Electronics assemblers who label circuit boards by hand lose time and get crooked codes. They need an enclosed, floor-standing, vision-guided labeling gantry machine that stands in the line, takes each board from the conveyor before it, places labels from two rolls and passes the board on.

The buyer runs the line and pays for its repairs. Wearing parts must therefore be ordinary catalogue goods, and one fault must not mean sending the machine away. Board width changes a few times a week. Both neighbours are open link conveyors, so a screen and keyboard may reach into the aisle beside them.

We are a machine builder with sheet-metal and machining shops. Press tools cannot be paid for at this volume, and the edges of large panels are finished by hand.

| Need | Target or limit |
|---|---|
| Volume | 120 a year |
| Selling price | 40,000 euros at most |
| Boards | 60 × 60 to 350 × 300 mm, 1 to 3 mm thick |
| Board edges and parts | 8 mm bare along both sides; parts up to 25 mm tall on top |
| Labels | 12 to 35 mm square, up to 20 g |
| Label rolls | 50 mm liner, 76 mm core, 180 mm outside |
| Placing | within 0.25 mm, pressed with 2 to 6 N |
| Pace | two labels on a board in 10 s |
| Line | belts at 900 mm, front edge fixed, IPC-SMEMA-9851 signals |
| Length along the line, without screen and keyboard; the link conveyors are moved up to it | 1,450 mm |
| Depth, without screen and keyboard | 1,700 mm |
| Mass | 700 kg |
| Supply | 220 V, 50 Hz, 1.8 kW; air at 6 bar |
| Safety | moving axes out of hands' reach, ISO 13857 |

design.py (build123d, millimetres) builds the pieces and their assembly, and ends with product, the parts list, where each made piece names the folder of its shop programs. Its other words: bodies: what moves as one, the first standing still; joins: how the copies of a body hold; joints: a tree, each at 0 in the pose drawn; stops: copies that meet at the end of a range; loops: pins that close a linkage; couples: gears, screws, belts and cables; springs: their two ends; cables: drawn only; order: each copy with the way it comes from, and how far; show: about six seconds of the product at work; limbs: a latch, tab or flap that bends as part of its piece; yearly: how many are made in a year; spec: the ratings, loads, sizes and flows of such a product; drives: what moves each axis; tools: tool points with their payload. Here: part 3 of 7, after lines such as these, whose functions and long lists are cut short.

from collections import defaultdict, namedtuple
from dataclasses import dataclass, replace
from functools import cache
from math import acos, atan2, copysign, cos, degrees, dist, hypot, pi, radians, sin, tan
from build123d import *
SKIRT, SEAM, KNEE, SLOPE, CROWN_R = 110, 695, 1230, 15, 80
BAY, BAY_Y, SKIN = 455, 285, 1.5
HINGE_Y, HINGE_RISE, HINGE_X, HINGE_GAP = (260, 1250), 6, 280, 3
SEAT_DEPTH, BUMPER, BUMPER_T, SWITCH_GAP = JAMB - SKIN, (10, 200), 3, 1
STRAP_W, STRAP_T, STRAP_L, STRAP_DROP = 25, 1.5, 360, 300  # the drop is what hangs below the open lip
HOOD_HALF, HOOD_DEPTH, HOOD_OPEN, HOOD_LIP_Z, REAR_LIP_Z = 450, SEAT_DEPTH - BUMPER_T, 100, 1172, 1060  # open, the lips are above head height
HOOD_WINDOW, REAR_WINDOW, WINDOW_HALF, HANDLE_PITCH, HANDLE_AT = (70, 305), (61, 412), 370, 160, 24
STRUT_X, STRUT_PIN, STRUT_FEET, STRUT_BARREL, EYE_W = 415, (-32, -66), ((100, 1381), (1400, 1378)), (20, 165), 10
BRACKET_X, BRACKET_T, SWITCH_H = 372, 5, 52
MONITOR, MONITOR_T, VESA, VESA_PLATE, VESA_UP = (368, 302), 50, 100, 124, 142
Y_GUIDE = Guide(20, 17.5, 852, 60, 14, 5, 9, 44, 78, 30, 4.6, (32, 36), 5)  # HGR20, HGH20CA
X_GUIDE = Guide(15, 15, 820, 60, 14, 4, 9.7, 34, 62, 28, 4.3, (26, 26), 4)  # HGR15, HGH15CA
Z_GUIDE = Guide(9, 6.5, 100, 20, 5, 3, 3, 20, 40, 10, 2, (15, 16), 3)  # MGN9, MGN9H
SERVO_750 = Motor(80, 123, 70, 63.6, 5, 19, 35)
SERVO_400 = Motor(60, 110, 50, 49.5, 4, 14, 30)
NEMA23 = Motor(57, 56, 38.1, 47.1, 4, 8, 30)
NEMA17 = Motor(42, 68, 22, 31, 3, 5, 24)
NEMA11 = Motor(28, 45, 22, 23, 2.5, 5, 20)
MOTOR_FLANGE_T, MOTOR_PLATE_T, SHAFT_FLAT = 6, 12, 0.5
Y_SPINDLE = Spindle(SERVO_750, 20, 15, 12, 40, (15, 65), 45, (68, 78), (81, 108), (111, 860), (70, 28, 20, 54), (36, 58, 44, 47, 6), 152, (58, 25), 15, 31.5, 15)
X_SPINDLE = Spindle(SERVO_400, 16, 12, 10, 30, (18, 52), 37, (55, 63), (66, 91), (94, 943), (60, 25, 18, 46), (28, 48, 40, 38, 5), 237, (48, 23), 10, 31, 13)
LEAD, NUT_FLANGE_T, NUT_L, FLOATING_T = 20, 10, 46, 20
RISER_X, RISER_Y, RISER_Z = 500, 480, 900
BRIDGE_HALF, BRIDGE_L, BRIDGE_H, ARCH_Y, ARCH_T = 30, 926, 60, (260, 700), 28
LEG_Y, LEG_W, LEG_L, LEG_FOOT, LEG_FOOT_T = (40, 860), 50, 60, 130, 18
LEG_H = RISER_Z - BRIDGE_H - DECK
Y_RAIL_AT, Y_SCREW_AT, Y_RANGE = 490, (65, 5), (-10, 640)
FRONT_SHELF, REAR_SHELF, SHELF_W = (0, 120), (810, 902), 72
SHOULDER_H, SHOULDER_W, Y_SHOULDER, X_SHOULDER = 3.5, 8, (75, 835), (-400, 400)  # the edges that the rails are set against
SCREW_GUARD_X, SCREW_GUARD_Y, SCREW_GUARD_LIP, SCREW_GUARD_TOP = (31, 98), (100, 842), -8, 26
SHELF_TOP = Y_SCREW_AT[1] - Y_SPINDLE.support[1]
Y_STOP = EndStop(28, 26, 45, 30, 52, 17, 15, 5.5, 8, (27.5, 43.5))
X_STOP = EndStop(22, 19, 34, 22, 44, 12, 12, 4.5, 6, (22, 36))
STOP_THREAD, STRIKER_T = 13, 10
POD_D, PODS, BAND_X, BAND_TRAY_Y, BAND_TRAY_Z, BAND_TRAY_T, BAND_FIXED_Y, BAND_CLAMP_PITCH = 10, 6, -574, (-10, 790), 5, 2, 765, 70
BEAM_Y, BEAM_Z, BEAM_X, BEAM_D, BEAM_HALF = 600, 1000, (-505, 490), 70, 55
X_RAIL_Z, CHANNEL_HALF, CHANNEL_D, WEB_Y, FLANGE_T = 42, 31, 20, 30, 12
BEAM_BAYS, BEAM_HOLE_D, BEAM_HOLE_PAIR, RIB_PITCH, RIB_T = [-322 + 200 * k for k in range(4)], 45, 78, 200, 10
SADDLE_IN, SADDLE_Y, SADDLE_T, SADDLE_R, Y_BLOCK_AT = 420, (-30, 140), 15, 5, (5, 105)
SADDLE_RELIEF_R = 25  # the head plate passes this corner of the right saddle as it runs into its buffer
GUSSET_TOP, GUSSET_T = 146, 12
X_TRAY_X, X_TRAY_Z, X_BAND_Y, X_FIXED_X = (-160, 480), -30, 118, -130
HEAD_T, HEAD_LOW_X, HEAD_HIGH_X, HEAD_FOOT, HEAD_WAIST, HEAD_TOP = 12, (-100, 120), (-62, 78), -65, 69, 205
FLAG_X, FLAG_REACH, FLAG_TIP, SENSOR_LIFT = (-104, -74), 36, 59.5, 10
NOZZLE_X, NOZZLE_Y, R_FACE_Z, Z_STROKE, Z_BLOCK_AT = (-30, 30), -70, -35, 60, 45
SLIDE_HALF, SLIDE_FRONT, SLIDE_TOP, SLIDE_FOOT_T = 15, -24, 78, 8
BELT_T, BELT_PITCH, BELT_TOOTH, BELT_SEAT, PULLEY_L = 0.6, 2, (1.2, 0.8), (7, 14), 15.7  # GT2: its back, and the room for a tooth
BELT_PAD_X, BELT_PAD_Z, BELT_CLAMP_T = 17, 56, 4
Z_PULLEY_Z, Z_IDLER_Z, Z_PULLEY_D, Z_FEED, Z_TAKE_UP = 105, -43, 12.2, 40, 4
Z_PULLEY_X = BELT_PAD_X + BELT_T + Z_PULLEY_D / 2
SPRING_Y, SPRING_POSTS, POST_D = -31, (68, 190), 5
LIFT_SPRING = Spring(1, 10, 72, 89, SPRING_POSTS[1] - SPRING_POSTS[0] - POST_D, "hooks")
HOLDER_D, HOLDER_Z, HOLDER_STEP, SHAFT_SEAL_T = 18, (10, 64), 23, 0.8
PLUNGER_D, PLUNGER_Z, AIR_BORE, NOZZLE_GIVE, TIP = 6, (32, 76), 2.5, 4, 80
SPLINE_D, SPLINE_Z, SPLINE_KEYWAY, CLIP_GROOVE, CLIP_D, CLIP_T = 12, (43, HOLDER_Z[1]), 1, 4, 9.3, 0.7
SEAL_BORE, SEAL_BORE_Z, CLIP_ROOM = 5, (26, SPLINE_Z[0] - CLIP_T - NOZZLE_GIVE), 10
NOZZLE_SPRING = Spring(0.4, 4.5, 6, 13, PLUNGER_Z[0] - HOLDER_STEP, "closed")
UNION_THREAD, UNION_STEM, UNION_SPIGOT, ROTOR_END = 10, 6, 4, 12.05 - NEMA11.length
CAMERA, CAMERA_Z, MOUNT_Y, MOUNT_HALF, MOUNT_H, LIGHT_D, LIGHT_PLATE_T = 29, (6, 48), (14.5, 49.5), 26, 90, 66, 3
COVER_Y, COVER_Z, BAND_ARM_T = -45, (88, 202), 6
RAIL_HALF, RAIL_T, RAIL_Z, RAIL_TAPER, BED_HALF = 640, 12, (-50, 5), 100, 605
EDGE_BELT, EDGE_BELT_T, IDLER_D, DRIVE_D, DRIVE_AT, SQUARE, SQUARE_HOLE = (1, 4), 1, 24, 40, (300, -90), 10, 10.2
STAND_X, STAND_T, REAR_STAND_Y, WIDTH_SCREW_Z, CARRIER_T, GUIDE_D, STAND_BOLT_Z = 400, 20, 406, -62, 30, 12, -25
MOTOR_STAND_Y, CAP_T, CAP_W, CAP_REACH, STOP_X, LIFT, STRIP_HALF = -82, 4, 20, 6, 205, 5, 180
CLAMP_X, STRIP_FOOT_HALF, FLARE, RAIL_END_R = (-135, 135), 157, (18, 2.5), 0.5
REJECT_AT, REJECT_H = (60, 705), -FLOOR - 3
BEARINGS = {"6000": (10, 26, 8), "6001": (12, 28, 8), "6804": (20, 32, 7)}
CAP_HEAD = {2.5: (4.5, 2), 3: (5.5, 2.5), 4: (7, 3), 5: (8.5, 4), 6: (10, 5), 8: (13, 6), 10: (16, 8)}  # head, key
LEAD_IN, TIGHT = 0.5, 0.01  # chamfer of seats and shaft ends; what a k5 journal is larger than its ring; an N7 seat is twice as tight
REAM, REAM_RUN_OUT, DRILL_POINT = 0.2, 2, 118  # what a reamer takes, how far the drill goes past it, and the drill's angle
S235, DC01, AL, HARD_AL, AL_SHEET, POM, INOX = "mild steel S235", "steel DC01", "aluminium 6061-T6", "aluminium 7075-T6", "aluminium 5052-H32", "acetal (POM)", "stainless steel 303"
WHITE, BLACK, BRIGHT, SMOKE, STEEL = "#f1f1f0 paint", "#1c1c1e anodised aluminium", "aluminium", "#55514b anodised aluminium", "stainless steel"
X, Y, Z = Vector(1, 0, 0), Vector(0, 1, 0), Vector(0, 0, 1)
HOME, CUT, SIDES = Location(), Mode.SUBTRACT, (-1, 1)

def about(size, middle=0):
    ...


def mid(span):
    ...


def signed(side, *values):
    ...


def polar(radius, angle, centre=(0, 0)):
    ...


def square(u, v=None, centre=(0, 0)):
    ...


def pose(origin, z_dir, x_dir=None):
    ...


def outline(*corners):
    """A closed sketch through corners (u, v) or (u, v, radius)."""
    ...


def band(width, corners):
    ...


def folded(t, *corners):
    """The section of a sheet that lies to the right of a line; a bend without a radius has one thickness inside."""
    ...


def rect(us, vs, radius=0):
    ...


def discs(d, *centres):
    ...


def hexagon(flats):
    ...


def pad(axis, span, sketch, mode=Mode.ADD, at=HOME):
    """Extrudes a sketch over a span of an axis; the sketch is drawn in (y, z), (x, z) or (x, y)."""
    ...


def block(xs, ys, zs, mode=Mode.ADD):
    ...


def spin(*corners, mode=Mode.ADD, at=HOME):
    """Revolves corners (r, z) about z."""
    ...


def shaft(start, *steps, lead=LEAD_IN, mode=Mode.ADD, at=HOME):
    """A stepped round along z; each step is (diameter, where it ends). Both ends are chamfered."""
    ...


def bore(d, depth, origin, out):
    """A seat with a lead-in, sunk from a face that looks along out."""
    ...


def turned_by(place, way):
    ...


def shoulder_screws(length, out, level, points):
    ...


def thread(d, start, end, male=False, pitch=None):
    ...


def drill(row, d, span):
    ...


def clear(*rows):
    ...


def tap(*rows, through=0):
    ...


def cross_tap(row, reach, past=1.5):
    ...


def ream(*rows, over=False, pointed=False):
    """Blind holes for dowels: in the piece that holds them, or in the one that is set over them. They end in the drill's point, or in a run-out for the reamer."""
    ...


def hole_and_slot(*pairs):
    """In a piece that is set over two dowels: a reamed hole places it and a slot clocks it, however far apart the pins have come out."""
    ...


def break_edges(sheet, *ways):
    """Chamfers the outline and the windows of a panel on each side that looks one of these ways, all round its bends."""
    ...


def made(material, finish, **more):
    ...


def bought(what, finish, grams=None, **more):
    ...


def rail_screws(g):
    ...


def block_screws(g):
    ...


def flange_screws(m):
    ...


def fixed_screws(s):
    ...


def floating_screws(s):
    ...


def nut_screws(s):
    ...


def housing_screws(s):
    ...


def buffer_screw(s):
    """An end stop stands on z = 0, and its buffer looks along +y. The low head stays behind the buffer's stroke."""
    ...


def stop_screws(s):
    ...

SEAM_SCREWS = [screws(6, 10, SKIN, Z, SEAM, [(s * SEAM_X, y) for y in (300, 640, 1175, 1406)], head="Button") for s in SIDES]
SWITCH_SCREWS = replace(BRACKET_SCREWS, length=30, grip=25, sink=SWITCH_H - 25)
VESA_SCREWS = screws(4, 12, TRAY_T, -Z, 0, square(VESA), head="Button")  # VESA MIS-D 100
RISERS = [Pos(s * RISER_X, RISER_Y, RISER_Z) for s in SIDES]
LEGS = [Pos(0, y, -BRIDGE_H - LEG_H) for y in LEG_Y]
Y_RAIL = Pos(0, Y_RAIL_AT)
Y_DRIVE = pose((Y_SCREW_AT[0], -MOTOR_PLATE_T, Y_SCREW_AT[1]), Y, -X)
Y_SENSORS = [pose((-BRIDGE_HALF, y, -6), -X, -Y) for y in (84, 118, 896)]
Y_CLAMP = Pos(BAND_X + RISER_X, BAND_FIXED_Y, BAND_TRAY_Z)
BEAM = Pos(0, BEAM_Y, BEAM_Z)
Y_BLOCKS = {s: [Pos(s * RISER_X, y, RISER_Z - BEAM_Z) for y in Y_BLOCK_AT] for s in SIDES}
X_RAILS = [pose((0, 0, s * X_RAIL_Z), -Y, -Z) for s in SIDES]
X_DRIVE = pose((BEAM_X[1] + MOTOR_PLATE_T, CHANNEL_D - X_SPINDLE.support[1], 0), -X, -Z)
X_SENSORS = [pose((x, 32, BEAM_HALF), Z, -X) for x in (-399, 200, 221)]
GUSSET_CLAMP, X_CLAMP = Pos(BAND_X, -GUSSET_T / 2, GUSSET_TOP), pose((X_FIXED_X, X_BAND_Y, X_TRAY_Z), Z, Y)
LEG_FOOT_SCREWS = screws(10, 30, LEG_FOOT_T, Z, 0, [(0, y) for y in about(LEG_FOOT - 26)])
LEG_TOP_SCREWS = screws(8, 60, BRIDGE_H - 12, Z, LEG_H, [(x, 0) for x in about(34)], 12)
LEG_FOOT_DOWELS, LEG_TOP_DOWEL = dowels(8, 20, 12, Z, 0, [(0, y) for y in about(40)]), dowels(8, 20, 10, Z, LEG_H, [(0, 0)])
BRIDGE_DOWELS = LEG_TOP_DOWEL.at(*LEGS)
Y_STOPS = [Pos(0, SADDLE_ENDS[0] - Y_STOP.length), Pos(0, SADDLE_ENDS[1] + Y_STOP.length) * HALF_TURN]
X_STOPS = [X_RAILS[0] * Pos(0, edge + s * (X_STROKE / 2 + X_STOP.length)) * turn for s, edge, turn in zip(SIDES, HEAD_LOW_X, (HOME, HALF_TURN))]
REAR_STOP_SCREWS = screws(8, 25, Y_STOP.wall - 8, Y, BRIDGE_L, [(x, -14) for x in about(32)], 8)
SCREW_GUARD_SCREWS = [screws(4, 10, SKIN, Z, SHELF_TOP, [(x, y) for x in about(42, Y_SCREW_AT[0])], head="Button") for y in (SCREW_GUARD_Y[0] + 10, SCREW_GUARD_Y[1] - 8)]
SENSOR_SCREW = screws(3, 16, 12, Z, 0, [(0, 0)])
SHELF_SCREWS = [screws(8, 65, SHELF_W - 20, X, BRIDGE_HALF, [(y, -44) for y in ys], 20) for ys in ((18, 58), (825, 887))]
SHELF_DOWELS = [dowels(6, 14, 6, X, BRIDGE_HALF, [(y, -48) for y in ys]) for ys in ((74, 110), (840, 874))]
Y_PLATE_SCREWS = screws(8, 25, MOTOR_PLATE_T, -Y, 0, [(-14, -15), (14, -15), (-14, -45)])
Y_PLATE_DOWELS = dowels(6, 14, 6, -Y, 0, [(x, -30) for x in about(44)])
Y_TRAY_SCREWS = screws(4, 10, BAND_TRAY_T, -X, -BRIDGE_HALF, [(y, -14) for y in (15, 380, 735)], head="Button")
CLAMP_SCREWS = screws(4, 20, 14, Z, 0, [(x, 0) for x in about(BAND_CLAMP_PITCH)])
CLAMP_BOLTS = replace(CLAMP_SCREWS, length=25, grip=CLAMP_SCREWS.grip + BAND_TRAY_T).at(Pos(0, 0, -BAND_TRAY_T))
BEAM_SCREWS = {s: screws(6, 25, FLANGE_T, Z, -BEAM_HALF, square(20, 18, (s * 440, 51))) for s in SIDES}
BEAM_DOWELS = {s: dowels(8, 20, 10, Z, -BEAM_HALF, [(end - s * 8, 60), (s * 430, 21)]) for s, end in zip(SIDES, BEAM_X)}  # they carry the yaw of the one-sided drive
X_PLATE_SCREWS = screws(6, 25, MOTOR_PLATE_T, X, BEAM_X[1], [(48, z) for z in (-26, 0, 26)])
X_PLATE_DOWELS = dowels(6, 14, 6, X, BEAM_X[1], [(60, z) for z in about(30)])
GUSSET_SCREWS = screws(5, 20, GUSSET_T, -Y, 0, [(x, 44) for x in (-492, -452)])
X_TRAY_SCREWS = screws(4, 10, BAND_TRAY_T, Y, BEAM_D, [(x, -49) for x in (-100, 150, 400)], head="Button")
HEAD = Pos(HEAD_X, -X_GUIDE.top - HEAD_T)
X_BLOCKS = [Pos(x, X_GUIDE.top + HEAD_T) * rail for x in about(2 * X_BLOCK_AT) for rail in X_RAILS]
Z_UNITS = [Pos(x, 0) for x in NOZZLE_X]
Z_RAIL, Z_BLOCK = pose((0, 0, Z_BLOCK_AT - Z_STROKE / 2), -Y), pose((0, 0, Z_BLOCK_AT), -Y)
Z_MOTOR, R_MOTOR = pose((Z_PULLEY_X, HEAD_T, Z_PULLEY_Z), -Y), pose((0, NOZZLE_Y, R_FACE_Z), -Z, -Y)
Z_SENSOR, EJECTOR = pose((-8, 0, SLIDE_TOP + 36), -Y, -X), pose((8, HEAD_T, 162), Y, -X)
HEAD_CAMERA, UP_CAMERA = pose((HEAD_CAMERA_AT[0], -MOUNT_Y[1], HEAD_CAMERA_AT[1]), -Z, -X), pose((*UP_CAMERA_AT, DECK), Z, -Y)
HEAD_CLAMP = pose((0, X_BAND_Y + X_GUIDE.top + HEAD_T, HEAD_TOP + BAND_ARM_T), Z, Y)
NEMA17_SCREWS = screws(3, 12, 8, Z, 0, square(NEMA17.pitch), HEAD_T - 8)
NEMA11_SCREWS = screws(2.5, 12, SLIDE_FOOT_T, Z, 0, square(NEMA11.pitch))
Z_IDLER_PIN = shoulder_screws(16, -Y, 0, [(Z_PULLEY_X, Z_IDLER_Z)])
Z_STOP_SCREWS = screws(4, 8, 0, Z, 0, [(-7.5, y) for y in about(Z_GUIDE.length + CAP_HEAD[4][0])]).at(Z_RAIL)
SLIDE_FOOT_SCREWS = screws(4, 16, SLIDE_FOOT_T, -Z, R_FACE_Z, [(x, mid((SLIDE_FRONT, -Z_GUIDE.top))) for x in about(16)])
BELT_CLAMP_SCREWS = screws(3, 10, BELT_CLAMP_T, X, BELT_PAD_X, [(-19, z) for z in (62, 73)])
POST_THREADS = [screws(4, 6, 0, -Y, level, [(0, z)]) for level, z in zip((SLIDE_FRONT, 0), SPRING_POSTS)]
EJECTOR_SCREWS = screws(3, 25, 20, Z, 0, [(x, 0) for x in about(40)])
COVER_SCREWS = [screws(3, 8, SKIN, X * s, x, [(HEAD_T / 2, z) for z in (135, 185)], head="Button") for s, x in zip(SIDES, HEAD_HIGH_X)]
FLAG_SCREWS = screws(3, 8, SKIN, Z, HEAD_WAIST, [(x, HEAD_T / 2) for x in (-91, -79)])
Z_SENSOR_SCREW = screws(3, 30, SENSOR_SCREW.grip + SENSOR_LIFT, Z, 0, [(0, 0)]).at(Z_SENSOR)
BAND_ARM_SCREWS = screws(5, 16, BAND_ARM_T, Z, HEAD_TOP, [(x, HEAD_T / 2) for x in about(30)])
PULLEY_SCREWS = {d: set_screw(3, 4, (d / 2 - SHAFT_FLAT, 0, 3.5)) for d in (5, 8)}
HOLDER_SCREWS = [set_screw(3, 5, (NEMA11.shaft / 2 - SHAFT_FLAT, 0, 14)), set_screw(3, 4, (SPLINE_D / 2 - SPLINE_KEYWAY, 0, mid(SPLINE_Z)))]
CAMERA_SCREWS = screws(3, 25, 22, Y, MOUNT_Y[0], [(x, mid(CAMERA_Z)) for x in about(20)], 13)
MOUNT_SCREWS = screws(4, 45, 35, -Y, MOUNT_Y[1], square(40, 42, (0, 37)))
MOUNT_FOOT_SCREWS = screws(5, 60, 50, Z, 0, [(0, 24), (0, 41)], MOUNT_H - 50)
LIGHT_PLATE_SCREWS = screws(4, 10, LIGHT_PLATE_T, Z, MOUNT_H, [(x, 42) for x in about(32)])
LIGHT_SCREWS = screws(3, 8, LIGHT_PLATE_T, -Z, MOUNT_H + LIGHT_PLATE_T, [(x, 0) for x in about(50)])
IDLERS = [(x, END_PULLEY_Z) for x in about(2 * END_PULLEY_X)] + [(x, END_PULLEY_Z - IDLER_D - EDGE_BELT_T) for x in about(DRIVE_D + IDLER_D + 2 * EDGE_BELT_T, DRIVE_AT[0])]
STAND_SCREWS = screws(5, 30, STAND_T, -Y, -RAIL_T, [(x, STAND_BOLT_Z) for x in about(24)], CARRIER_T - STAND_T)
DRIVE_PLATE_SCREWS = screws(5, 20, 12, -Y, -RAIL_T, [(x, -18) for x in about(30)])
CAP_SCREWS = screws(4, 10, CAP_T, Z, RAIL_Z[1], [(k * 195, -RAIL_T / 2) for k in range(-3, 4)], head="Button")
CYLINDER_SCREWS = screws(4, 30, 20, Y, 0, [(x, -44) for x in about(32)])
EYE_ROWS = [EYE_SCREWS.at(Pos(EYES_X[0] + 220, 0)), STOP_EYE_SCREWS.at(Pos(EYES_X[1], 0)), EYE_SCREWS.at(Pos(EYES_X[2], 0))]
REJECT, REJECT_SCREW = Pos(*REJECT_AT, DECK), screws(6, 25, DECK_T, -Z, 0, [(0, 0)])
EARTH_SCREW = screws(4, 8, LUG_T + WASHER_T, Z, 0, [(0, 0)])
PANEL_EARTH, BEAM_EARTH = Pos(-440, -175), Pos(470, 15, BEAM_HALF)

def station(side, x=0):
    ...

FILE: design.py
PULL_STRAP = "webbing pull strap 25 x 1.5, 360 long below its self-adhesive loop"


def hood_strap(*tail):
    """Looped round the bar of a hood's handle; the tail is drawn as it hangs, with the front hood open and the rear one shut."""
    bar = about(14, HANDLE_AT), (30, 42)
    with BuildPart() as p:
        pad(X, about(STRAP_W), rect(*[(a - STRAP_T, b + STRAP_T) for a, b in bar]))
        pad(X, about(STRAP_W), rect(*bar), CUT)
        pad(X, about(STRAP_W), band(STRAP_T, tail))
    return p.part


@bought(PULL_STRAP, "black plastic", 12, flexible=True)
def make_front_strap():  # over the lip's edge, then straight down
    edge = (-0.5, -HOOD_DEPTH)
    return hood_strap((HANDLE_AT - 7, 36), (-0.5, 1), edge, polar(STRAP_DROP, HOOD_OPEN - 180, edge))


@bought(PULL_STRAP, "black plastic", 12, flexible=True)
def make_rear_strap():
    return hood_strap((HANDLE_AT, 42), (HANDLE_AT - STRAP_L, 42))


@bought("self-adhesive rubber strip 10 x 3 x 200", "#e4e4e0 rubber", 7, material="rubber EPDM")
def make_hood_bumper():
    with BuildPart() as p:
        block(about(BUMPER[0]), (0, BUMPER[1]), (0, BUMPER_T))
    return p.part


@bought("inductive safety switch, on within 1.6 mm, assured off at 3 mm, two channels, 24 V", "#e8501c plastic", 70)
def make_hood_switch():
    with BuildPart() as p:
        pad(Z, (-SWITCH_H, 0), rect(about(22), about(38), 3))
        block(about(22), (STRUT_PIN[0] - HINGE_GAP + SWITCH_GAP, 0), (-SWITCH_H, 22 - SWITCH_H))  # sensing head
        clear(SWITCH_SCREWS)
    return p.part


@bought("monitor 17 inch, VESA 100, 24 V 20 W", "#161616 plastic", 2600, threads=VESA_SCREWS.threads())
def make_monitor():
    with BuildPart() as p:
        pad(Z, (0, MONITOR_T - 22), rect(about(MONITOR[0] - 50), about(MONITOR[1] - 70), 20))
        pad(Z, (MONITOR_T - 22, MONITOR_T), rect(about(MONITOR[0]), about(MONITOR[1]), 5))
        block(about(338), about(270, 4), (MONITOR_T - 3, MONITOR_T), CUT)
        tap(VESA_SCREWS)
    return p.part


@bought("compact USB keyboard, 5 V", "#202022 plastic", 380)
def make_keyboard():
    with BuildPart() as p:
        pad(Z, (0, 16), rect(about(310), about(135), 6))
        with Locations((0, 0, 19)), GridLocations(19, 19, 15, 6):
            Box(15, 15, 6)
    return p.part


@bought("USB mouse, 5 V", "#161616 plastic", 80)
def make_mouse():
    with BuildPart() as p:
        for z, width, length, shift in ((0, 29, 53, 0), (12, 31, 55, 0), (27, 25, 43, -4), (36, 9, 16, -10)):
            with BuildSketch(Plane.XY.offset(z)), Locations((0, shift)):
                Ellipse(width, length)
        loft()
    return p.part


# ---------------------------------------------------------------- bought guides, motors and ball screws
def rail_section(g, play=0):
    half, groove = g.w / 2 + play, g.w / 8
    side = [(half, 0), (half, 0.35 * g.h + play), (half - groove, 0.5 * g.h + play), (half - groove, 0.6 * g.h - play), (half, 0.75 * g.h - play), (half, g.h + play)]
    return outline(*side, *[(-u, v) for u, v in side[::-1]])


def guide_rail(g):
    with BuildPart() as p:
        pad(Y, about(g.length), rail_section(g))
        clear(replace(rail_screws(g), sink=0))
        drill(rail_screws(g), CAP_HEAD[g.screw][0] + 0.5, (g.grip, g.h))
    return p.part


def guide_block(g):
    with BuildPart() as p:
        block(about(g.block_w), about(0.68 * g.block_l), (g.under, g.top))
        block(about(g.block_w - 1), about(g.block_l), (g.under, g.top - 0.5))  # end caps with wipers
        pad(Y, about(g.block_l), rail_section(g, 0.03), CUT)
        tap(block_screws(g), through=block_depth(g))
    return p.part


def block_depth(g):
    return min(g.top - g.h - 0.1, 8)


def motor_case(m, tapped=None):
    """Stator, end shields, bearings and encoder; the shaft leaves the face z = 0."""
    with BuildPart() as p:
        pad(Z, (-m.length, 0), rect(about(m.flange), about(m.flange)))
        chamfer(p.edges().filter_by(Axis.Z), m.flange // 14)
        shaft(-2, (m.pilot - 0.05, 2))
        shaft(12 - m.length, (m.flange // 2 + 0.6, -10), (m.shaft + 0.06, 2), lead=0, mode=CUT)
        if tapped:
            tap(tapped)
        else:
            pad(Z, (-m.length, -MOTOR_FLANGE_T), [rect(about(24, u), about(24, v), 5) for u, v in square(m.pitch + 13)], CUT)
            clear(flange_screws(m))
        block(about(14), (m.flange / 2, m.flange / 2 + 6), (3 - m.length, 19 - m.length))  # keyed socket
    return p.part


def motor_rotor(m):
    with BuildPart() as p:
        shaft(12.05 - m.length, (m.flange // 2, -10.05), (m.shaft, m.reach))
        block((m.shaft / 2 - SHAFT_FLAT, m.shaft), about(m.shaft), (6, m.reach), CUT)
    return p.part


def ball_screw(s):
    with BuildPart() as p:
        shaft(s.start, (s.end, s.locknut[0]), (s.journal, s.thread[0]), (s.d, s.thread[1]), (s.tail + TIGHT, s.thread[1] + 14))
    return p.part


def ball_nut(s):
    body, flange, flats = s.nut[:3]
    with BuildPart() as p:
        shaft(s.nut_at - NUT_FLANGE_T, (flange, s.nut_at), (body - 0.04, s.nut_at + NUT_L))
        block(about(flange), about(flats), (0, s.thread[1]), Mode.INTERSECT)
        pad(Z, s.thread, discs(s.d + 0.06), CUT)
        clear(nut_screws(s))
    return p.part


def support_block(s, span, row):
    width, below, above, _ = s.support
    pad(Z, span, rect(about(width), (-below, above), 1))
    pad(Z, span, discs(s.journal + 5.1), CUT)
    clear(row)


def fixed_support(s):
    with BuildPart() as p:
        support_block(s, s.fixed, fixed_screws(s))
        pad(Z, about(18.06, mid(s.fixed)), discs(s.journal + 10.06), CUT)
    return p.part


def fixed_rings(s):
    with BuildPart() as p:
        shaft(s.locknut[1], (s.journal + 4.5, mid(s.fixed) - 9), (s.journal + 10, mid(s.fixed) + 9), (s.journal + 4.5, s.thread[0]), lead=0)
        pad(Z, (0, s.thread[0]), discs(s.journal), CUT)
    return p.part


def floating_support(s):
    with BuildPart() as p:
        support_block(s, about(FLOATING_T, s.thread[1] + 8), floating_screws(s))
        pad(Z, about(9.1, s.thread[1] + 4.5), discs(s.journal + 9.06), CUT)
    return p.part


def ring(inside, outside, span, lead=0):
    with BuildPart() as p:
        shaft(span[0], (outside, span[1]), lead=lead)
        pad(Z, span, discs(inside), CUT)
    return p.part


def locknut(s):
    with BuildPart() as p:
        pad(Z, s.locknut, rect(about(s.journal + 7), about(s.journal + 7), 4))
        pad(Z, s.locknut, discs(s.journal), CUT)
    return p.part


def coupling(d, span, bores):
    with BuildPart() as p:
        shaft(span[0], (d, mid(span) - 3), (d - 4, mid(span) + 3), (d, span[1]))
        for hole, end in zip(bores, span):
            pad(Z, (end, mid(span)), discs(hole), CUT)
        for hub in ((span[0], mid(span) - 4), (mid(span) + 4, span[1])):
            block(about(1), (0, d), hub, CUT)  # clamping slit
    return p.part


@bought("profile rail HGR20 x 852", STEEL, 1830)
def make_y_rail():
    return guide_rail(Y_GUIDE)


@bought("linear guide block HGH20CA", "#b3262a paint", 300, material="steel", threads=block_screws(Y_GUIDE).threads(block_depth(Y_GUIDE)))
def make_y_block():
    with BuildPart() as p:
        add(guide_block(Y_GUIDE))
        shaft(0, (8, 3), (4.5, 5), (6, 9), lead=0, at=pose((0, -Y_GUIDE.block_l / 2, Y_GUIDE.top - 6), -Y))  # grease nipple
    return p.part


@bought("profile rail HGR15 x 820", STEEL, 1190)
def make_x_rail():
    return guide_rail(X_GUIDE)


@bought("linear guide block HGH15CA", STEEL, 180, threads=block_screws(X_GUIDE).threads(block_depth(X_GUIDE)))
def make_x_block():
    return guide_block(X_GUIDE)


@bought("profile rail MGN9 x 100", STEEL, 38)
def make_z_rail():
    return guide_rail(Z_GUIDE)


@bought("linear guide block MGN9H", STEEL, 26, threads=block_screws(Z_GUIDE).threads(block_depth(Z_GUIDE)))
def make_z_block():
    return guide_block(Z_GUIDE)


Y_SERVO = "AC servo motor 220 V 750 W, 2.4 N m, 3000 rpm, 17-bit encoder"


@bought(Y_SERVO, "black paint", 2100)
def make_y_servo_stator():
    return motor_case(SERVO_750)


@bought(Y_SERVO, STEEL, 700)
def make_y_servo_rotor():
    return motor_rotor(SERVO_750)


X_SERVO = "AC servo motor 220 V 400 W, 1.27 N m, 3000 rpm, 17-bit encoder"


@bought(X_SERVO, "black paint", 1000)
def make_x_servo_stator():
    return motor_case(SERVO_400)


@bought(X_SERVO, STEEL, 350)
def make_x_servo_rotor():
    return motor_rotor(SERVO_400)


STEPPER_57 = "stepper motor NEMA 23, 36 V 2.8 A, 1.2 N m"


@bought(STEPPER_57, "black paint", 520)
def make_nema23_stator():
    return motor_case(NEMA23)


@bought(STEPPER_57, STEEL, 190)
def make_nema23_rotor():
    return motor_rotor(NEMA23)


STEPPER_42 = "closed-loop stepper motor NEMA 17 with encoder, 36 V 1.7 A, 0.45 N m"


@bought(STEPPER_42, "black paint", 320, threads=NEMA17_SCREWS.threads())
def make_nema17_stator():
    return motor_case(NEMA17, NEMA17_SCREWS)


@bought(STEPPER_42, STEEL, 90)
def make_nema17_rotor():
    return motor_rotor(NEMA17)


STEPPER_28 = "hollow-shaft stepper motor NEMA 11 with index encoder, 36 V 0.7 A, 0.09 N m"


@bought(STEPPER_28, "black paint", 120, threads=[*NEMA11_SCREWS.threads(), thread(UNION_THREAD, (0, 0, -NEMA11.length), (0, 0, 7 - NEMA11.length), pitch=1)])
def make_nema11_stator():
    with BuildPart() as p:
        add(motor_case(NEMA11, NEMA11_SCREWS))
        shaft(-NEMA11.length, (UNION_THREAD, 7 - NEMA11.length), (UNION_STEM + 1, 12 - NEMA11.length), lead=0, mode=CUT)
    return p.part


@bought(STEPPER_28, STEEL, 30, threads=[thread(5, (0, 0, ROTOR_END), (0, 0, ROTOR_END + UNION_SPIGOT + SHAFT_SEAL_T))])
def make_nema11_rotor():
    with BuildPart() as p:
        add(motor_rotor(NEMA11))
        Hole(AIR_BORE / 2)
        pad(Z, (ROTOR_END, ROTOR_END + UNION_SPIGOT + SHAFT_SEAL_T), discs(5), CUT)  # M5 air port
    return p.part


Y_SCREW_SET = "ball screw 20 x 20 with machined ends and flanged nut"
Y_FIXED_SET = "fixed bearing unit BK15, paired angular-contact ball bearings, sealed"
Y_FLOATING_SET = "floating bearing unit BF15, deep-groove ball bearing"


@bought(Y_SCREW_SET, STEEL, 1950, threads=[thread(15, *[(0, 0, z) for z in Y_SPINDLE.locknut], True, 1)])
def make_y_ball_screw():
    return ball_screw(Y_SPINDLE)


@bought(Y_SCREW_SET, STEEL, 400)
def make_y_ball_nut():
    return ball_nut(Y_SPINDLE)


@bought(Y_FIXED_SET, "blackened steel", 520)
def make_y_fixed_support():
    return fixed_support(Y_SPINDLE)


@bought(Y_FIXED_SET, STEEL, 60)
def make_y_fixed_ring():
    return fixed_rings(Y_SPINDLE)


@bought(Y_FLOATING_SET, "blackened steel", 330)
def make_y_floating_support():
    return floating_support(Y_SPINDLE)


@bought(Y_FLOATING_SET, STEEL, 20)
def make_y_floating_ring():
    return ring(Y_SPINDLE.tail, Y_SPINDLE.journal + 9, about(9, Y_SPINDLE.thread[1] + 4.5))


@bought("bearing locknut M15 x 1", "blackened steel", 20, threads=[thread(15, *[(0, 0, z) for z in Y_SPINDLE.locknut], pitch=1)])
def make_y_locknut():
    return locknut(Y_SPINDLE)


@bought("clamp coupling 19 to 12, 40 x 50", BRIGHT, 130)
def make_y_coupling():
    return coupling(Y_SPINDLE.coupling_d, Y_SPINDLE.coupling, (Y_SPINDLE.motor.shaft, Y_SPINDLE.end))


X_SCREW_SET = "ball screw 16 x 20 with machined ends and flanged nut"
X_FIXED_SET = "fixed bearing unit BK12, paired angular-contact ball bearings, sealed"
X_FLOATING_SET = "floating bearing unit BF12, deep-groove ball bearing"


@bought(X_SCREW_SET, STEEL, 1370, threads=[thread(12, *[(0, 0, z) for z in X_SPINDLE.locknut], True, 1)])
def make_x_ball_screw():
    return ball_screw(X_SPINDLE)


@bought(X_SCREW_SET, STEEL, 230)
def make_x_ball_nut():
    return ball_nut(X_SPINDLE)


@bought(X_FIXED_SET, "blackened steel", 380)
def make_x_fixed_support():
    return fixed_support(X_SPINDLE)


@bought(X_FIXED_SET, STEEL, 40)
def make_x_fixed_ring():
    return fixed_rings(X_SPINDLE)


@bought(X_FLOATING_SET, "blackened steel", 260)
def make_x_floating_support():
    return floating_support(X_SPINDLE)


@bought(X_FLOATING_SET, STEEL, 15)
def make_x_floating_ring():
    return ring(X_SPINDLE.tail, X_SPINDLE.journal + 9, about(9, X_SPINDLE.thread[1] + 4.5))


@bought("bearing locknut M12 x 1", "blackened steel", 12, threads=[thread(12, *[(0, 0, z) for z in X_SPINDLE.locknut], pitch=1)])
def make_x_locknut():
    return locknut(X_SPINDLE)


@bought("clamp coupling 14 to 10, 30 x 34", BRIGHT, 55)
def make_x_coupling():
    return coupling(X_SPINDLE.coupling_d, X_SPINDLE.coupling, (X_SPINDLE.motor.shaft, X_SPINDLE.end))


@bought("clamp coupling 8 to 8, 20 x 30", BRIGHT, 20)
def make_line_coupling():
    return coupling(20, (16, 46), (8, 8))


def buffer(s):
    with BuildPart() as p:
        shaft(0, (s.d, s.length), lead=2, at=buffer_screw(s).seats[0])
        clear(buffer_screw(s))
    return p.part


@bought("axial elastomer buffer 28 x 26 with steel seat, 30 J in 12 mm, for M6", "#c8322c plastic", 16)
def make_buffer():
    return buffer(Y_STOP)


@bought("axial elastomer buffer 22 x 19 with steel seat, 11 J in 10 mm, for M6", "black plastic", 8)
def make_x_buffer():
    return buffer(X_STOP)


@bought("inductive proximity sensor 12 x 12, factor 1, 4 mm, 24 V", "black plastic", 15)
def make_axis_sensor():
    with BuildPart() as p:
        pad(Z, (0, 12), rect(about(12), (-6, 34), 1))
        clear(SENSOR_SCREW)
    return p.part


def bearing_ring(size, outer):
    hole, outside, width = BEARINGS[size]
    race = round(hole + 0.32 * (outside - hole), 1)
    return ring(race + 0.1, outside, (0, width), 0.3) if outer else ring(hole, race, (0, width))


@bought("BEARING 6000", STEEL)
def make_bearing_6000_inner():
    return bearing_ring("6000", outer=False)


@bought("BEARING 6000", STEEL)
def make_bearing_6000_outer():
    return bearing_ring("6000", outer=True)


@bought("BEARING 6001", STEEL)
def make_bearing_6001_inner():
    return bearing_ring("6001", outer=False)


@bought("BEARING 6001", STEEL)
def make_bearing_6001_outer():
    return bearing_ring("6001", outer=True)


@bought("BEARING 6804", STEEL)
def make_bearing_6804_inner():
    return bearing_ring("6804", outer=False)


@bought("BEARING 6804", STEEL)
def make_bearing_6804_outer():
    return bearing_ring("6804", outer=True)


# ---------------------------------------------------------------- gantry
@made(AL, BLACK)
def make_riser_leg():
    half = [(LEG_FOOT / 2, 0), (LEG_FOOT / 2, LEG_FOOT_T), (LEG_L / 2, LEG_FOOT_T, 11), (LEG_L / 2, LEG_H)]
    with BuildPart() as p:
        pad(X, about(LEG_W), outline(*half, *[(-u, *rest) for u, *rest in half[::-1]]))
        clear(LEG_FOOT_SCREWS)
        tap(LEG_TOP_SCREWS)
        hole_and_slot(LEG_FOOT_DOWELS)
        ream(LEG_TOP_DOWEL)
    return p.part


def bridge():
    """Carries a Y rail over the conveyor."""
    pad(X, about(2 * BRIDGE_HALF), outline((0, 0), (0, -BRIDGE_H), (ARCH_Y[0], -BRIDGE_H), (ARCH_Y[0], -ARCH_T, 12), (ARCH_Y[1], -ARCH_T, 12), (ARCH_Y[1], -BRIDGE_H), (BRIDGE_L, -BRIDGE_H), (BRIDGE_L, 0)))
    clear(LEG_TOP_SCREWS.at(*LEGS))
    tap(rail_screws(Y_GUIDE).at(Y_RAIL))
    hole_and_slot(BRIDGE_DOWELS)


@made(AL, BLACK)
def make_left_bridge():
    with BuildPart() as p:
        bridge()
        tap(Y_TRAY_SCREWS)
    return p.part


@made(AL, BLACK)
def make_right_bridge():
    front, rear = ([(y + 16 * s, -1), (y + 16 * s, 0), (y + 8 * s, 0, 12), (y, SHOULDER_H)] for s, y in zip(SIDES, Y_SHOULDER))
    with BuildPart() as p:
        bridge()
        pad(X, (-Y_GUIDE.w / 2 - SHOULDER_W, -Y_GUIDE.w / 2), outline(*front, *rear[::-1]))  # for the master rail; the left one is run in parallel to it
        tap(*SHELF_SCREWS, Y_PLATE_SCREWS, SENSOR_SCREW.at(*Y_SENSORS), stop_screws(Y_STOP).at(Y_STOPS[0]), REAR_STOP_SCREWS)
        ream(*SHELF_DOWELS)
        ream(Y_PLATE_DOWELS, pointed=True)
    return p.part


def stop_bracket(s):
    top = s.height + s.d / 2
    with BuildPart() as p:
        pad(X, about(s.width), outline((0, 0), (0, top), (-s.wall, top, 3), (-s.wall, s.foot_t, s.fillet), (-s.foot, s.foot_t), (-s.foot, 0)))
        clear(stop_screws(s))
        tap(buffer_screw(s), through=s.wall)
    return p.part


@made(AL, BLACK)
def make_front_stop():
    return stop_bracket(Y_STOP)


@made(AL, BLACK)
def make_x_stop():
    return stop_bracket(X_STOP)

@made(AL, BLACK)
def make_rear_stop():
    with BuildPart() as p:
        pad(Y, (BRIDGE_L, BRIDGE_L + Y_STOP.wall), rect(about(2 * BRIDGE_HALF), (-BRIDGE_H, Y_STOP.height + Y_STOP.d / 2), 4))
        clear(REAR_STOP_SCREWS)
        tap(buffer_screw(Y_STOP).at(Y_STOPS[1]), through=Y_STOP.wall)
    return p.part


@made(DC01, "#2c2c2e paint")
def make_screw_guard():
    """A trough round the Y screw and the path of its nut; with the bridge it roofs the right conveyor port."""
    inner, outer = SCREW_GUARD_X
    with BuildPart() as p:
        pad(Y, SCREW_GUARD_Y, folded(SKIN, (outer, SCREW_GUARD_TOP), (outer, SHELF_TOP), (inner, SHELF_TOP), (inner, SCREW_GUARD_LIP)))
        clear(*SCREW_GUARD_SCREWS)
    return p.part


def support_shelf(k, span, support):
    with BuildPart() as p:
        block((BRIDGE_HALF, BRIDGE_HALF + SHELF_W), span, (-BRIDGE_H, SHELF_TOP))
        clear(SHELF_SCREWS[k])
        tap(support.at(Y_DRIVE), SCREW_GUARD_SCREWS[k])
        hole_and_slot(SHELF_DOWELS[k])
    return p.part


@made(AL, BLACK)
def make_front_shelf():
    return support_shelf(0, FRONT_SHELF, fixed_screws(Y_SPINDLE))


@made(AL, BLACK)
def make_rear_shelf():
    return support_shelf(1, REAR_SHELF, floating_screws(Y_SPINDLE))


def motor_seat(m, at, t=MOTOR_PLATE_T):
    bore(m.pilot, t, at.position, turned_by(at, -Z))
    tap(flange_screws(m).at(at), through=t)


@made(AL, BLACK)
def make_y_motor_plate():
    (x, z), half = Y_SCREW_AT, SERVO_750.flange / 2 + 3
    with BuildPart() as p:
        pad(Y, (-MOTOR_PLATE_T, 0), outline((-BRIDGE_HALF, -BRIDGE_H), (x + half, -BRIDGE_H, 6), (x + half, z + half, 6), (x - half, z + half, 6), (-BRIDGE_HALF, 0)))
        motor_seat(SERVO_750, Y_DRIVE)
        clear(Y_PLATE_SCREWS)
        hole_and_slot(Y_PLATE_DOWELS)
    return p.part


def nut_housing(s):
    with BuildPart() as p:
        pad(Z, (s.nut_at, s.nut_at + NUT_L), rect(about(s.housing[0]), (-s.nut[2] / 2 - 1, s.housing[1]), 1))
        bore(s.nut[0], NUT_L, (0, 0, s.nut_at), -Z)
        tap(nut_screws(s), housing_screws(s))
    return p.part


@made(AL, BRIGHT)
def make_y_nut_housing():
    return nut_housing(Y_SPINDLE)


@made(AL, BRIGHT)
def make_x_nut_housing():
    return nut_housing(X_SPINDLE)


def saddle(side, overhang, relief=SADDLE_R):
    (inner, outer), (front, rear) = signed(side, SADDLE_IN, RISER_X + overhang), SADDLE_Y
    pad(Z, (-BEAM_HALF - SADDLE_T, -BEAM_HALF), outline((inner, front, relief), (outer, front, SADDLE_R), (outer, rear, SADDLE_R), (inner, rear, SADDLE_R)))
    clear(block_screws(Y_GUIDE).at(*Y_BLOCKS[side]))
    tap(BEAM_SCREWS[side], through=SADDLE_T)
    ream(BEAM_DOWELS[side])


@made(AL, BLACK)
def make_left_saddle():
    with BuildPart() as p:
        saddle(-1, 25)
    return p.part


@made(AL, BLACK)
def make_right_saddle():
    with BuildPart() as p:
        saddle(1, Y_SCREW_AT[0] + 33, SADDLE_RELIEF_R)
        for side, edge in zip(SIDES, SADDLE_Y):
            block(about(Y_STOP.width, RISER_X), (edge, edge - side * STRIKER_T), (-BEAM_HALF, Y_STOP.d / 2 - BEAM_HALF))  # meets a buffer above the guide blocks
        clear(housing_screws(Y_SPINDLE).at(RISERS[1] * Y_DRIVE).seen_from(BEAM))
    return p.part


@made(AL, BLACK)
def make_beam():
    ribs = [BEAM_X[0] + RIB_T, *[x + RIB_PITCH / 2 for x in BEAM_BAYS], BEAM_X[1] - 15]
    with BuildPart() as p:
        block(BEAM_X, (0, BEAM_D), about(2 * BEAM_HALF))
        block(BEAM_X, (0, CHANNEL_D), about(2 * CHANNEL_HALF), CUT)  # channel for the ball screw
        for s in SIDES:
            block(X_SHOULDER, (-SHOULDER_H, 0), signed(s, X_RAIL_Z + X_GUIDE.w / 2, BEAM_HALF))  # shoulder for a rail
        pad(Y, (WEB_Y, BEAM_D), [rect((a + RIB_T / 2, b - RIB_T / 2), about(2 * (BEAM_HALF - FLANGE_T)), 8.5) for a, b in zip(ribs, ribs[1:])], CUT)  # pockets between ribs
        pad(Y, (CHANNEL_D, WEB_Y), discs(BEAM_HOLE_D, *[(x, 0) for bay in BEAM_BAYS for x in about(BEAM_HOLE_PAIR, bay)]), CUT)
        for row in BEAM_SCREWS.values():
            clear(row)
            drill(row, 12.5, (2 * BEAM_HALF - FLANGE_T, 2 * BEAM_HALF))  # way for screw and driver
        tap(fixed_screws(X_SPINDLE).at(X_DRIVE), floating_screws(X_SPINDLE).at(X_DRIVE), through=WEB_Y - CHANNEL_D)
        tap(X_PLATE_SCREWS, through=20)
        tap(rail_screws(X_GUIDE).at(*X_RAILS), stop_screws(X_STOP).at(*X_STOPS), SENSOR_SCREW.at(*X_SENSORS), GUSSET_SCREWS, X_TRAY_SCREWS, EARTH_SCREW.at(BEAM_EARTH))
        hole_and_slot(*BEAM_DOWELS.values())
        ream(X_PLATE_DOWELS, pointed=True)
    return p.part


@made(AL, BLACK)
def make_x_motor_plate():
    with BuildPart() as p:
        pad(X, (BEAM_X[1], BEAM_X[1] + MOTOR_PLATE_T), rect((-40, BEAM_D), about(76), 5))
        motor_seat(SERVO_400, X_DRIVE)
        clear(X_PLATE_SCREWS)
        hole_and_slot(X_PLATE_DOWELS)
    return p.part


@made(AL, BLACK)
def make_band_gusset():
    left, tip, top = BEAM_X[0], BAND_X - 41, GUSSET_TOP
    with BuildPart() as p:
        pad(Y, (-GUSSET_T, 0), outline((left, 34), (left + 66, 34), (left + 66, 56, 6), (left + 90, 56), (left + 18, top, 10), (tip, top), (tip, top - 14), (left - 30, top - 20, 20), (left, top - 55, 20)))
        pad(Y, (-GUSSET_T, 0), outline((left + 20, 68, 6), (left + 64, 68, 6), (left + 20, top - 22, 6)), CUT)
        clear(GUSSET_SCREWS)
        tap(CLAMP_SCREWS.at(GUSSET_CLAMP))
    return p.part


@made(DC01, "#2c2c2e paint")
def make_y_band_tray():
    with BuildPart() as p:
        pad(Y, BAND_TRAY_Y, folded(BAND_TRAY_T, (BAND_X + RISER_X - 43, BAND_TRAY_Z), (-BRIDGE_HALF, BAND_TRAY_Z), (-BRIDGE_HALF, -22)))
        clear(Y_TRAY_SCREWS, CLAMP_BOLTS.at(Y_CLAMP))
        drill(SEAM_SCREWS[0].seen_from(RISERS[0]), 14, (0, BEAM_Z - SEAM))  # ways for a driver to the seam screws
        break_edges(p, -Z, Z)
    return p.part


@made(DC01, "#2c2c2e paint")
def make_x_band_tray():
    with BuildPart() as p:
        pad(X, X_TRAY_X, folded(BAND_TRAY_T, (BEAM_D, -BEAM_HALF + 0.5), (BEAM_D, X_TRAY_Z), (X_BAND_Y + 46, X_TRAY_Z)))
        clear(X_TRAY_SCREWS, CLAMP_BOLTS.at(X_CLAMP))
    return p.part


@made(AL, BRIGHT)
def make_band_clamp():
    with BuildPart() as p:
        block(about(BAND_CLAMP_PITCH + 10), about(GUSSET_T), (0, CLAMP_SCREWS.grip))
        block(about(PODS * POD_D + 1), about(GUSSET_T), (0, POD_D), CUT)
        clear(CLAMP_SCREWS)
    return p.part


# ---------------------------------------------------------------- head
@made(AL, BLACK)
def make_head_plate():
    (a, b), (c, d) = HEAD_LOW_X, HEAD_HIGH_X
    with BuildPart() as p:
        pad(Y, (0, HEAD_T), outline((a, HEAD_FOOT, 4), (b, HEAD_FOOT, 4), (b, HEAD_WAIST, 4), (d, HEAD_WAIST, 10), (d, HEAD_TOP), (c, HEAD_TOP), (c, HEAD_WAIST, 10), (a, HEAD_WAIST, 4)))
        for unit in Z_UNITS:
            for width, span, centres in ((NEMA17.pilot + 0.2, (0, HEAD_T), [(0, 0)]), (3.5, (0, HEAD_T), square(NEMA17.pitch)), (7, (NEMA17_SCREWS.grip, HEAD_T), square(NEMA17.pitch))):
                pad(Z, span, [rect(about(width, u), about(width + Z_TAKE_UP, v), width / 2) for u, v in centres], CUT, unit * Z_MOTOR)  # the motor slides to tension its belt
        clear(block_screws(X_GUIDE).at(*X_BLOCKS), housing_screws(X_SPINDLE).at(X_DRIVE).seen_from(HEAD))
        rows = rail_screws(Z_GUIDE).at(Z_RAIL), Z_STOP_SCREWS, Z_IDLER_PIN, POST_THREADS[1], Z_SENSOR_SCREW, EJECTOR_SCREWS.at(EJECTOR)
        tap(*[row.at(*Z_UNITS) for row in rows], MOUNT_SCREWS.at(HEAD_CAMERA), through=HEAD_T)
        tap(*COVER_SCREWS, BAND_ARM_SCREWS, FLAG_SCREWS)
    return p.part


@made("galvanised steel DX51D", "zinc steel")
def make_x_flag():
    """Passes the tips of the X sensors."""
    with BuildPart() as p:
        pad(X, FLAG_X, folded(SKIN, (0, HEAD_WAIST + SKIN), (FLAG_REACH, HEAD_WAIST + SKIN), (FLAG_REACH, FLAG_TIP)))
        clear(FLAG_SCREWS)
    return p.part


@made(AL, BRIGHT)
def make_z_slide():
    with BuildPart() as p:
        pad(Y, (SLIDE_FRONT, -Z_GUIDE.top), outline((-SLIDE_HALF, R_FACE_Z), (SLIDE_HALF, R_FACE_Z), (SLIDE_HALF, BELT_PAD_Z - 5, 8), (BELT_PAD_X, BELT_PAD_Z), (BELT_PAD_X, SLIDE_TOP), (-SLIDE_HALF, SLIDE_TOP)))
        clear(block_screws(Z_GUIDE).at(Z_BLOCK))
        tap(BELT_CLAMP_SCREWS, POST_THREADS[0], SLIDE_FOOT_SCREWS)
    return p.part


@made(AL, BRIGHT)
def make_slide_foot():
    with BuildPart() as p:
        pad(Z, (R_FACE_Z - SLIDE_FOOT_T, R_FACE_Z), rect(about(2 * SLIDE_HALF), (NOZZLE_Y - 16, -Z_GUIDE.top), 2))
        bore(NEMA11.pilot, SLIDE_FOOT_T, R_MOTOR.position, Z)
        clear(SLIDE_FOOT_SCREWS, NEMA11_SCREWS.at(R_MOTOR))
    return p.part


@made(AL, BRIGHT)
def make_belt_clamp():
    """Seats on the slide; its ribs stand between the belt's teeth and press on its back."""
    span, ribs, (width, depth) = (BELT_PAD_Z, SLIDE_TOP), BELT_PAD_X + BELT_T - 0.1, BELT_TOOTH
    with BuildPart() as p:
        block((BELT_PAD_X, BELT_PAD_X + BELT_CLAMP_T), (SLIDE_FRONT, -8), span)
        block((BELT_PAD_X, ribs), (-15.5, -8), span, CUT)
        pad(X, (ribs, ribs + depth), [rect((-15, -7), about(width, mid(span) + (k - 4.5) * BELT_PITCH), width / 2) for k in range(10)], CUT)
        clear(BELT_CLAMP_SCREWS)
    return p.part


@bought("toothed idler GT2, 20 teeth, flanged, with plain bush, bore 6", BRIGHT, 6)
def make_z_idler():
    with BuildPart() as p:
        shaft(0.1, (Z_PULLEY_D + 3.8, BELT_SEAT[0] + 0.5), (Z_PULLEY_D, BELT_SEAT[1] + 0.5), (Z_PULLEY_D + 3.8, 15.9), lead=0.3)
        Hole(6.06 / 2)
    return p.part


@made("brass C360", "brass")
def make_nozzle_holder():
    with BuildPart() as p:
        shaft(HOLDER_Z[0], (HOLDER_D, HOLDER_Z[1]))
        bore(NEMA11.shaft, NEMA11.reach + SHAFT_SEAL_T - HOLDER_Z[0], (0, 0, HOLDER_Z[0]), -Z)
        bore(SPLINE_D, SPLINE_Z[1] - SPLINE_Z[0], (0, 0, HOLDER_Z[1]), Z)
        shaft(HOLDER_STEP, (SEAL_BORE - REAM, SEAL_BORE_Z[0]), (SEAL_BORE, SEAL_BORE_Z[1]), (CLIP_ROOM, SPLINE_Z[0]), lead=0, mode=CUT)
        pad(Z, HOLDER_Z, discs(2.4), CUT)
        for row in HOLDER_SCREWS:
            cross_tap(row, HOLDER_D / 2)
    return p.part


BALL_SPLINE = "miniature ball spline 6, preloaded, hollow shaft with machined ends, nut 12 x 21"


def ball_tracks(d):
    return discs(d, *[(0, y) for y in about(PLUNGER_D + 0.5)])


@bought(BALL_SPLINE, STEEL, 7)
def make_nozzle_plunger():
    """Its ground tail runs in the holder's reamed bore as a gap seal: no drag, and 0.2 l/min of leak."""
    with BuildPart() as p:
        shaft(PLUNGER_Z[0], (SEAL_BORE - 0.03, SPLINE_Z[0] - CLIP_T), (CLIP_GROOVE, SPLINE_Z[0]),
              (PLUNGER_D, PLUNGER_Z[1] - 5), (5, PLUNGER_Z[1] - 2), (5.6, PLUNGER_Z[1]), lead=0.2)  # the bead keeps the cup on
        pad(Z, (SPLINE_Z[0], PLUNGER_Z[1] - 5), ball_tracks(1.3), CUT)
        pad(Z, PLUNGER_Z, discs(AIR_BORE), CUT)
    return p.part


@bought(BALL_SPLINE, STEEL, 9)
def make_spline_nut():
    with BuildPart() as p:
        add(ring(PLUNGER_D + 0.06, SPLINE_D, SPLINE_Z, 0.3))
        pad(Z, SPLINE_Z, ball_tracks(1.3))  # both rows of balls
        block((SPLINE_D / 2 - SPLINE_KEYWAY, SPLINE_D), about(3), about(8, mid(SPLINE_Z)), CUT)  # keyway for the set screw
    return p.part


@bought("DIN6799 4", "blackened steel")
def make_plunger_clip():
    with BuildPart() as p:
        add(ring(CLIP_GROOVE, CLIP_D, (0, CLIP_T)))
        block((0, CLIP_D), about(3.3), (0, CLIP_T), CUT)
    return p.part


def coil(s):
    return ring(s.outer - 2 * s.wire, s.outer, (0, s.fitted))


@made("spring steel", STEEL)
def make_nozzle_spring():
    return coil(NOZZLE_SPRING)


@made("spring steel", STEEL)
def make_lift_spring():
    return coil(LIFT_SPRING)


@made(AL_SHEET, BLACK)
def make_head_cover():
    left, right = HEAD_HIGH_X
    with BuildPart() as p:
        pad(Z, COVER_Z, folded(SKIN, (left, HEAD_T), (left, COVER_Y), (right, COVER_Y), (right, HEAD_T)))
        clear(*COVER_SCREWS)
    return p.part


@made(AL, BLACK)
def make_band_arm():
    with BuildPart() as p:
        pad(Z, (HEAD_TOP, HEAD_TOP + BAND_ARM_T), rect(about(48), (-3, HEAD_CLAMP.position.Y + 48), 4))
        clear(BAND_ARM_SCREWS)
        tap(CLAMP_SCREWS.at(HEAD_CLAMP), through=BAND_ARM_T)
    return p.part


@made(AL, BLACK)
def make_camera_mount():
    with BuildPart() as p:
        block(about(2 * MOUNT_HALF), MOUNT_Y, (0, MOUNT_H))
        clear(CAMERA_SCREWS, MOUNT_SCREWS, MOUNT_FOOT_SCREWS)
        tap(LIGHT_PLATE_SCREWS)
    return p.part


@made(AL_SHEET, BLACK)
def make_light_plate():
    r, span = LIGHT_D / 2, (MOUNT_H, MOUNT_H + LIGHT_PLATE_T)
    with BuildPart() as p:
        pad(Z, span, outline((-r, -r, r), (r, -r, r), (r, MOUNT_Y[1], 8), (-r, MOUNT_Y[1], 8)))
        pad(Z, span, discs(29), CUT)
        clear(LIGHT_PLATE_SCREWS, LIGHT_SCREWS)
    return p.part


@made(AL, BRIGHT)
def make_reject_post():
    with BuildPart() as p:
        shaft(0, (30, REJECT_H))
        bore(20.1, 4, (0, 0, REJECT_H), Z)
        tap(REJECT_SCREW)
    return p.part


@made("galvanised steel DX51D", "zinc steel")
def make_reject_plate():
    with BuildPart() as p:
        with BuildSketch():
            RectangleRounded(60, 60, 6)
        extrude(amount=2)
    return p.part


@bought("aluminium spacer 10 x 3.2 x 10", BRIGHT, 2)
def make_sensor_spacer():
    return ring(3.2, 10, (0, SENSOR_LIFT))


@bought("MAGNET 20x4", "chrome")
def make_magnet():
    with BuildPart() as p:
        shaft(0, (20, 4), lead=0.2)
    return p.part


def timing_pulley(d, hole):
    with BuildPart() as p:
        shaft(0, (d + 3.8, BELT_SEAT[0]), (d, BELT_SEAT[1]), (d + 3.8, PULLEY_L), lead=0.3)
        Hole(hole / 2)
        cross_tap(PULLEY_SCREWS[hole], d)
    return p.part


def open_belt(ends, radii, t):
    """The section of a belt of thickness t round two wheels."""
    way, lean = degrees(atan2(ends[1][1] - ends[0][1], ends[1][0] - ends[0][0])), degrees(acos((radii[0] - radii[1]) / dist(*ends)))

    def loop(more):
        a, b = ([polar(r + more, way + turn, end) for turn in (lean, far, -lean)] for r, end, far in zip(radii, ends, (180, 0)))
        return Wire([Edge.make_three_point_arc(*a), Edge.make_line(a[2], b[2]), Edge.make_three_point_arc(*b[::-1]), Edge.make_line(b[0], a[0])])
    return Face(loop(t), [loop(0)])


@bought("timing pulley GT2, 20 teeth, bore 5", BRIGHT, 6, threads=[thread(3, (2.5, 0, 3.5), (8, 0, 3.5))])
def make_z_pulley():
    return timing_pulley(Z_PULLEY_D, 5)


@bought("timing belt GT2 336 x 6", "black rubber", 3, material="rubber")
def make_z_belt():
    with BuildPart() as p:
        pad(Y, about(6, -11), open_belt([(Z_PULLEY_X, z) for z in (Z_PULLEY_Z, Z_IDLER_Z)], [Z_PULLEY_D / 2] * 2, BELT_T))
    return p.part


def spring_post(length):
    with BuildPart() as p:
        shaft(-6, (4, 0), (POST_D, length + 5), (POST_D + 2, length + 7))
        pad(Z, (0, 2), hexagon(7))
    return p.part


@bought("spring post M4 x 14", STEEL, 3, threads=[thread(4, (0, 0, 0), (0, 0, -6), True)])
def make_short_post():
    return spring_post(SLIDE_FRONT - SPRING_Y)


@bought("spring post M4 x 38", STEEL, 7, threads=[thread(4, (0, 0, 0), (0, 0, -6), True)])
def make_long_post():
    return spring_post(-SPRING_Y)


@bought("ORING 2.5x1", "black rubber", material="rubber NBR")
def make_shaft_seal():
    with BuildPart() as p:
        Torus(AIR_BORE / 2 + 0.5, 0.5)
    return p.part


@bought("flat suction cup 10, silicone", "black rubber", 1, material="silicone")
def make_suction_cup():
    end = PLUNGER_Z[1]
    with BuildPart() as p:
        spin((2.4, end - 5), (4, end - 5), (4, TIP - 2), (5, TIP), (4.2, TIP), (1.5, TIP - 0.8), (1.5, end), (2.7, end), (2.7, end - 2), (2.4, end - 2))
    return p.part


ROTARY_UNION = "rotary air union with ball bearing and lip seal, body M10 x 1, spindle M5, push-in 4"


@bought(ROTARY_UNION, "brass", 12, threads=[thread(UNION_THREAD, (0, 0, -NEMA11.length), (0, 0, 5 - NEMA11.length), True, 1)])
def make_rotary_union():
    back = -NEMA11.length
    with BuildPart() as p:
        shaft(back - 18, (9, back - 8), (UNION_THREAD, back + 5))
        pad(Z, (back - 8, back), hexagon(14))
        shaft(back - 18, (AIR_BORE, back - 6), (UNION_STEM + 0.04, back + 5), lead=0, mode=CUT)
    return p.part


@bought(ROTARY_UNION, STEEL, 4, threads=[thread(5, (0, 0, ROTOR_END), (0, 0, ROTOR_END + UNION_SPIGOT), True)])
def make_union_spindle():
    """Screwed into the hollow shaft, onto an O-ring, by a key through the push-in port."""
    with BuildPart() as p:
        shaft(-NEMA11.length - 5.95, (UNION_STEM, ROTOR_END), (5, ROTOR_END + UNION_SPIGOT), lead=0.2)
        Hole(AIR_BORE / 2, 2 * NEMA11.length)
    return p.part


@bought("vacuum ejector with supply and release valves, filter and vacuum switch, 24 V 2 W", "grey plastic", 90)
def make_ejector():
    with BuildPart() as p:
        pad(Z, (0, 20), rect(about(50), about(44), 2))
        block(about(28), about(36), (20, 36))
        clear(EJECTOR_SCREWS)
    return p.part


@bought("GigE camera 6 MP, 29 x 29, C-mount, PoE 48 V 3 W", "black paint", 70, threads=[*CAMERA_SCREWS.threads(), thread(25.4, (0, 0, CAMERA_Z[1]), (0, 0, CAMERA_Z[1] - 5), pitch=0.794)])
def make_camera():
    with BuildPart() as p:
        pad(Z, CAMERA_Z, rect(about(CAMERA), about(CAMERA), 1.5))
        pad(Z, (CAMERA_Z[1] - 5, CAMERA_Z[1]), discs(25.4), CUT)  # C-mount, 1-32 UN
        tap(CAMERA_SCREWS)
    return p.part


@bought("close-focus C-mount lens 8 mm", "black paint", 60, threads=[thread(25.4, (0, 0, CAMERA_Z[1]), (0, 0, CAMERA_Z[1] - 4), True, 0.794)])
def make_lens():
    with BuildPart() as p:
        shaft(CAMERA_Z[1] - 4, (25.4, CAMERA_Z[1]), (28, 62), (26, 66), (28, MOUNT_H - 4))
        bore(21, 2, (0, 0, MOUNT_H - 4), Z)
    return p.part


@bought("LED ring light 66, 24 V 4 W", "black paint", 80, threads=LIGHT_SCREWS.threads())
def make_ring_light():
    base = MOUNT_H + LIGHT_PLATE_T
    with BuildPart() as p:
        spin((15, base), (LIGHT_D / 2, base), (LIGHT_D / 2, base + 18), (LIGHT_D / 2 - 2, base + 18), (15, base + 9))
        tap(LIGHT_SCREWS)
    return p.part


# ---------------------------------------------------------------- conveyor
def conveyor_rail(side):
    """side 1: the fixed front rail; -1: the rear rail, which faces it."""
    (low, top), knee = RAIL_Z, RAIL_HALF - RAIL_TAPER
    end = [(knee, low), (RAIL_HALF, -26, RAIL_END_R), (RAIL_HALF, top, RAIL_END_R)]
    pad(Y, signed(side, -RAIL_T, 0), outline(*[(-x, *rest) for x, *rest in end[::-1]], *end))
    block(about(2 * BED_HALF), signed(side, 0, EDGE_BELT[1]), (-7, -EDGE_BELT_T))  # bed under the belt
    pad(Z, (-2, top), [outline((s * (RAIL_HALF - FLARE[0]), 0), (s * RAIL_HALF, 0), (s * RAIL_HALF, -side * FLARE[1])) for s in SIDES], CUT)  # lead-in for the board
    tap(shoulder_screws(10, Y * side, 0, IDLERS), STAND_SCREWS.at(*[station(side, s * STAND_X) for s in SIDES]),
        DRIVE_PLATE_SCREWS.at(station(side, DRIVE_AT[0])), CYLINDER_SCREWS.at(*[station(side, x) for x in (*CLAMP_X, STOP_X)]), through=RAIL_T)
    tap(CAP_SCREWS.at(station(side)))


@made(AL, BRIGHT)
def make_front_rail():
    with BuildPart() as p:
        conveyor_rail(1)
        tap(*EYE_ROWS)
    return p.part


@made(AL, BRIGHT)
def make_rear_rail():
    with BuildPart() as p:
        conveyor_rail(-1)
    return p.part


@made(POM, "white plastic")
def make_rail_cap():
    with BuildPart() as p:
        block(about(2 * BED_HALF), (CAP_REACH - CAP_W, CAP_REACH), (RAIL_Z[1], RAIL_Z[1] + CAP_T))  # a length of catalogue strip 20 x 4
        clear(CAP_SCREWS)
    return p.part
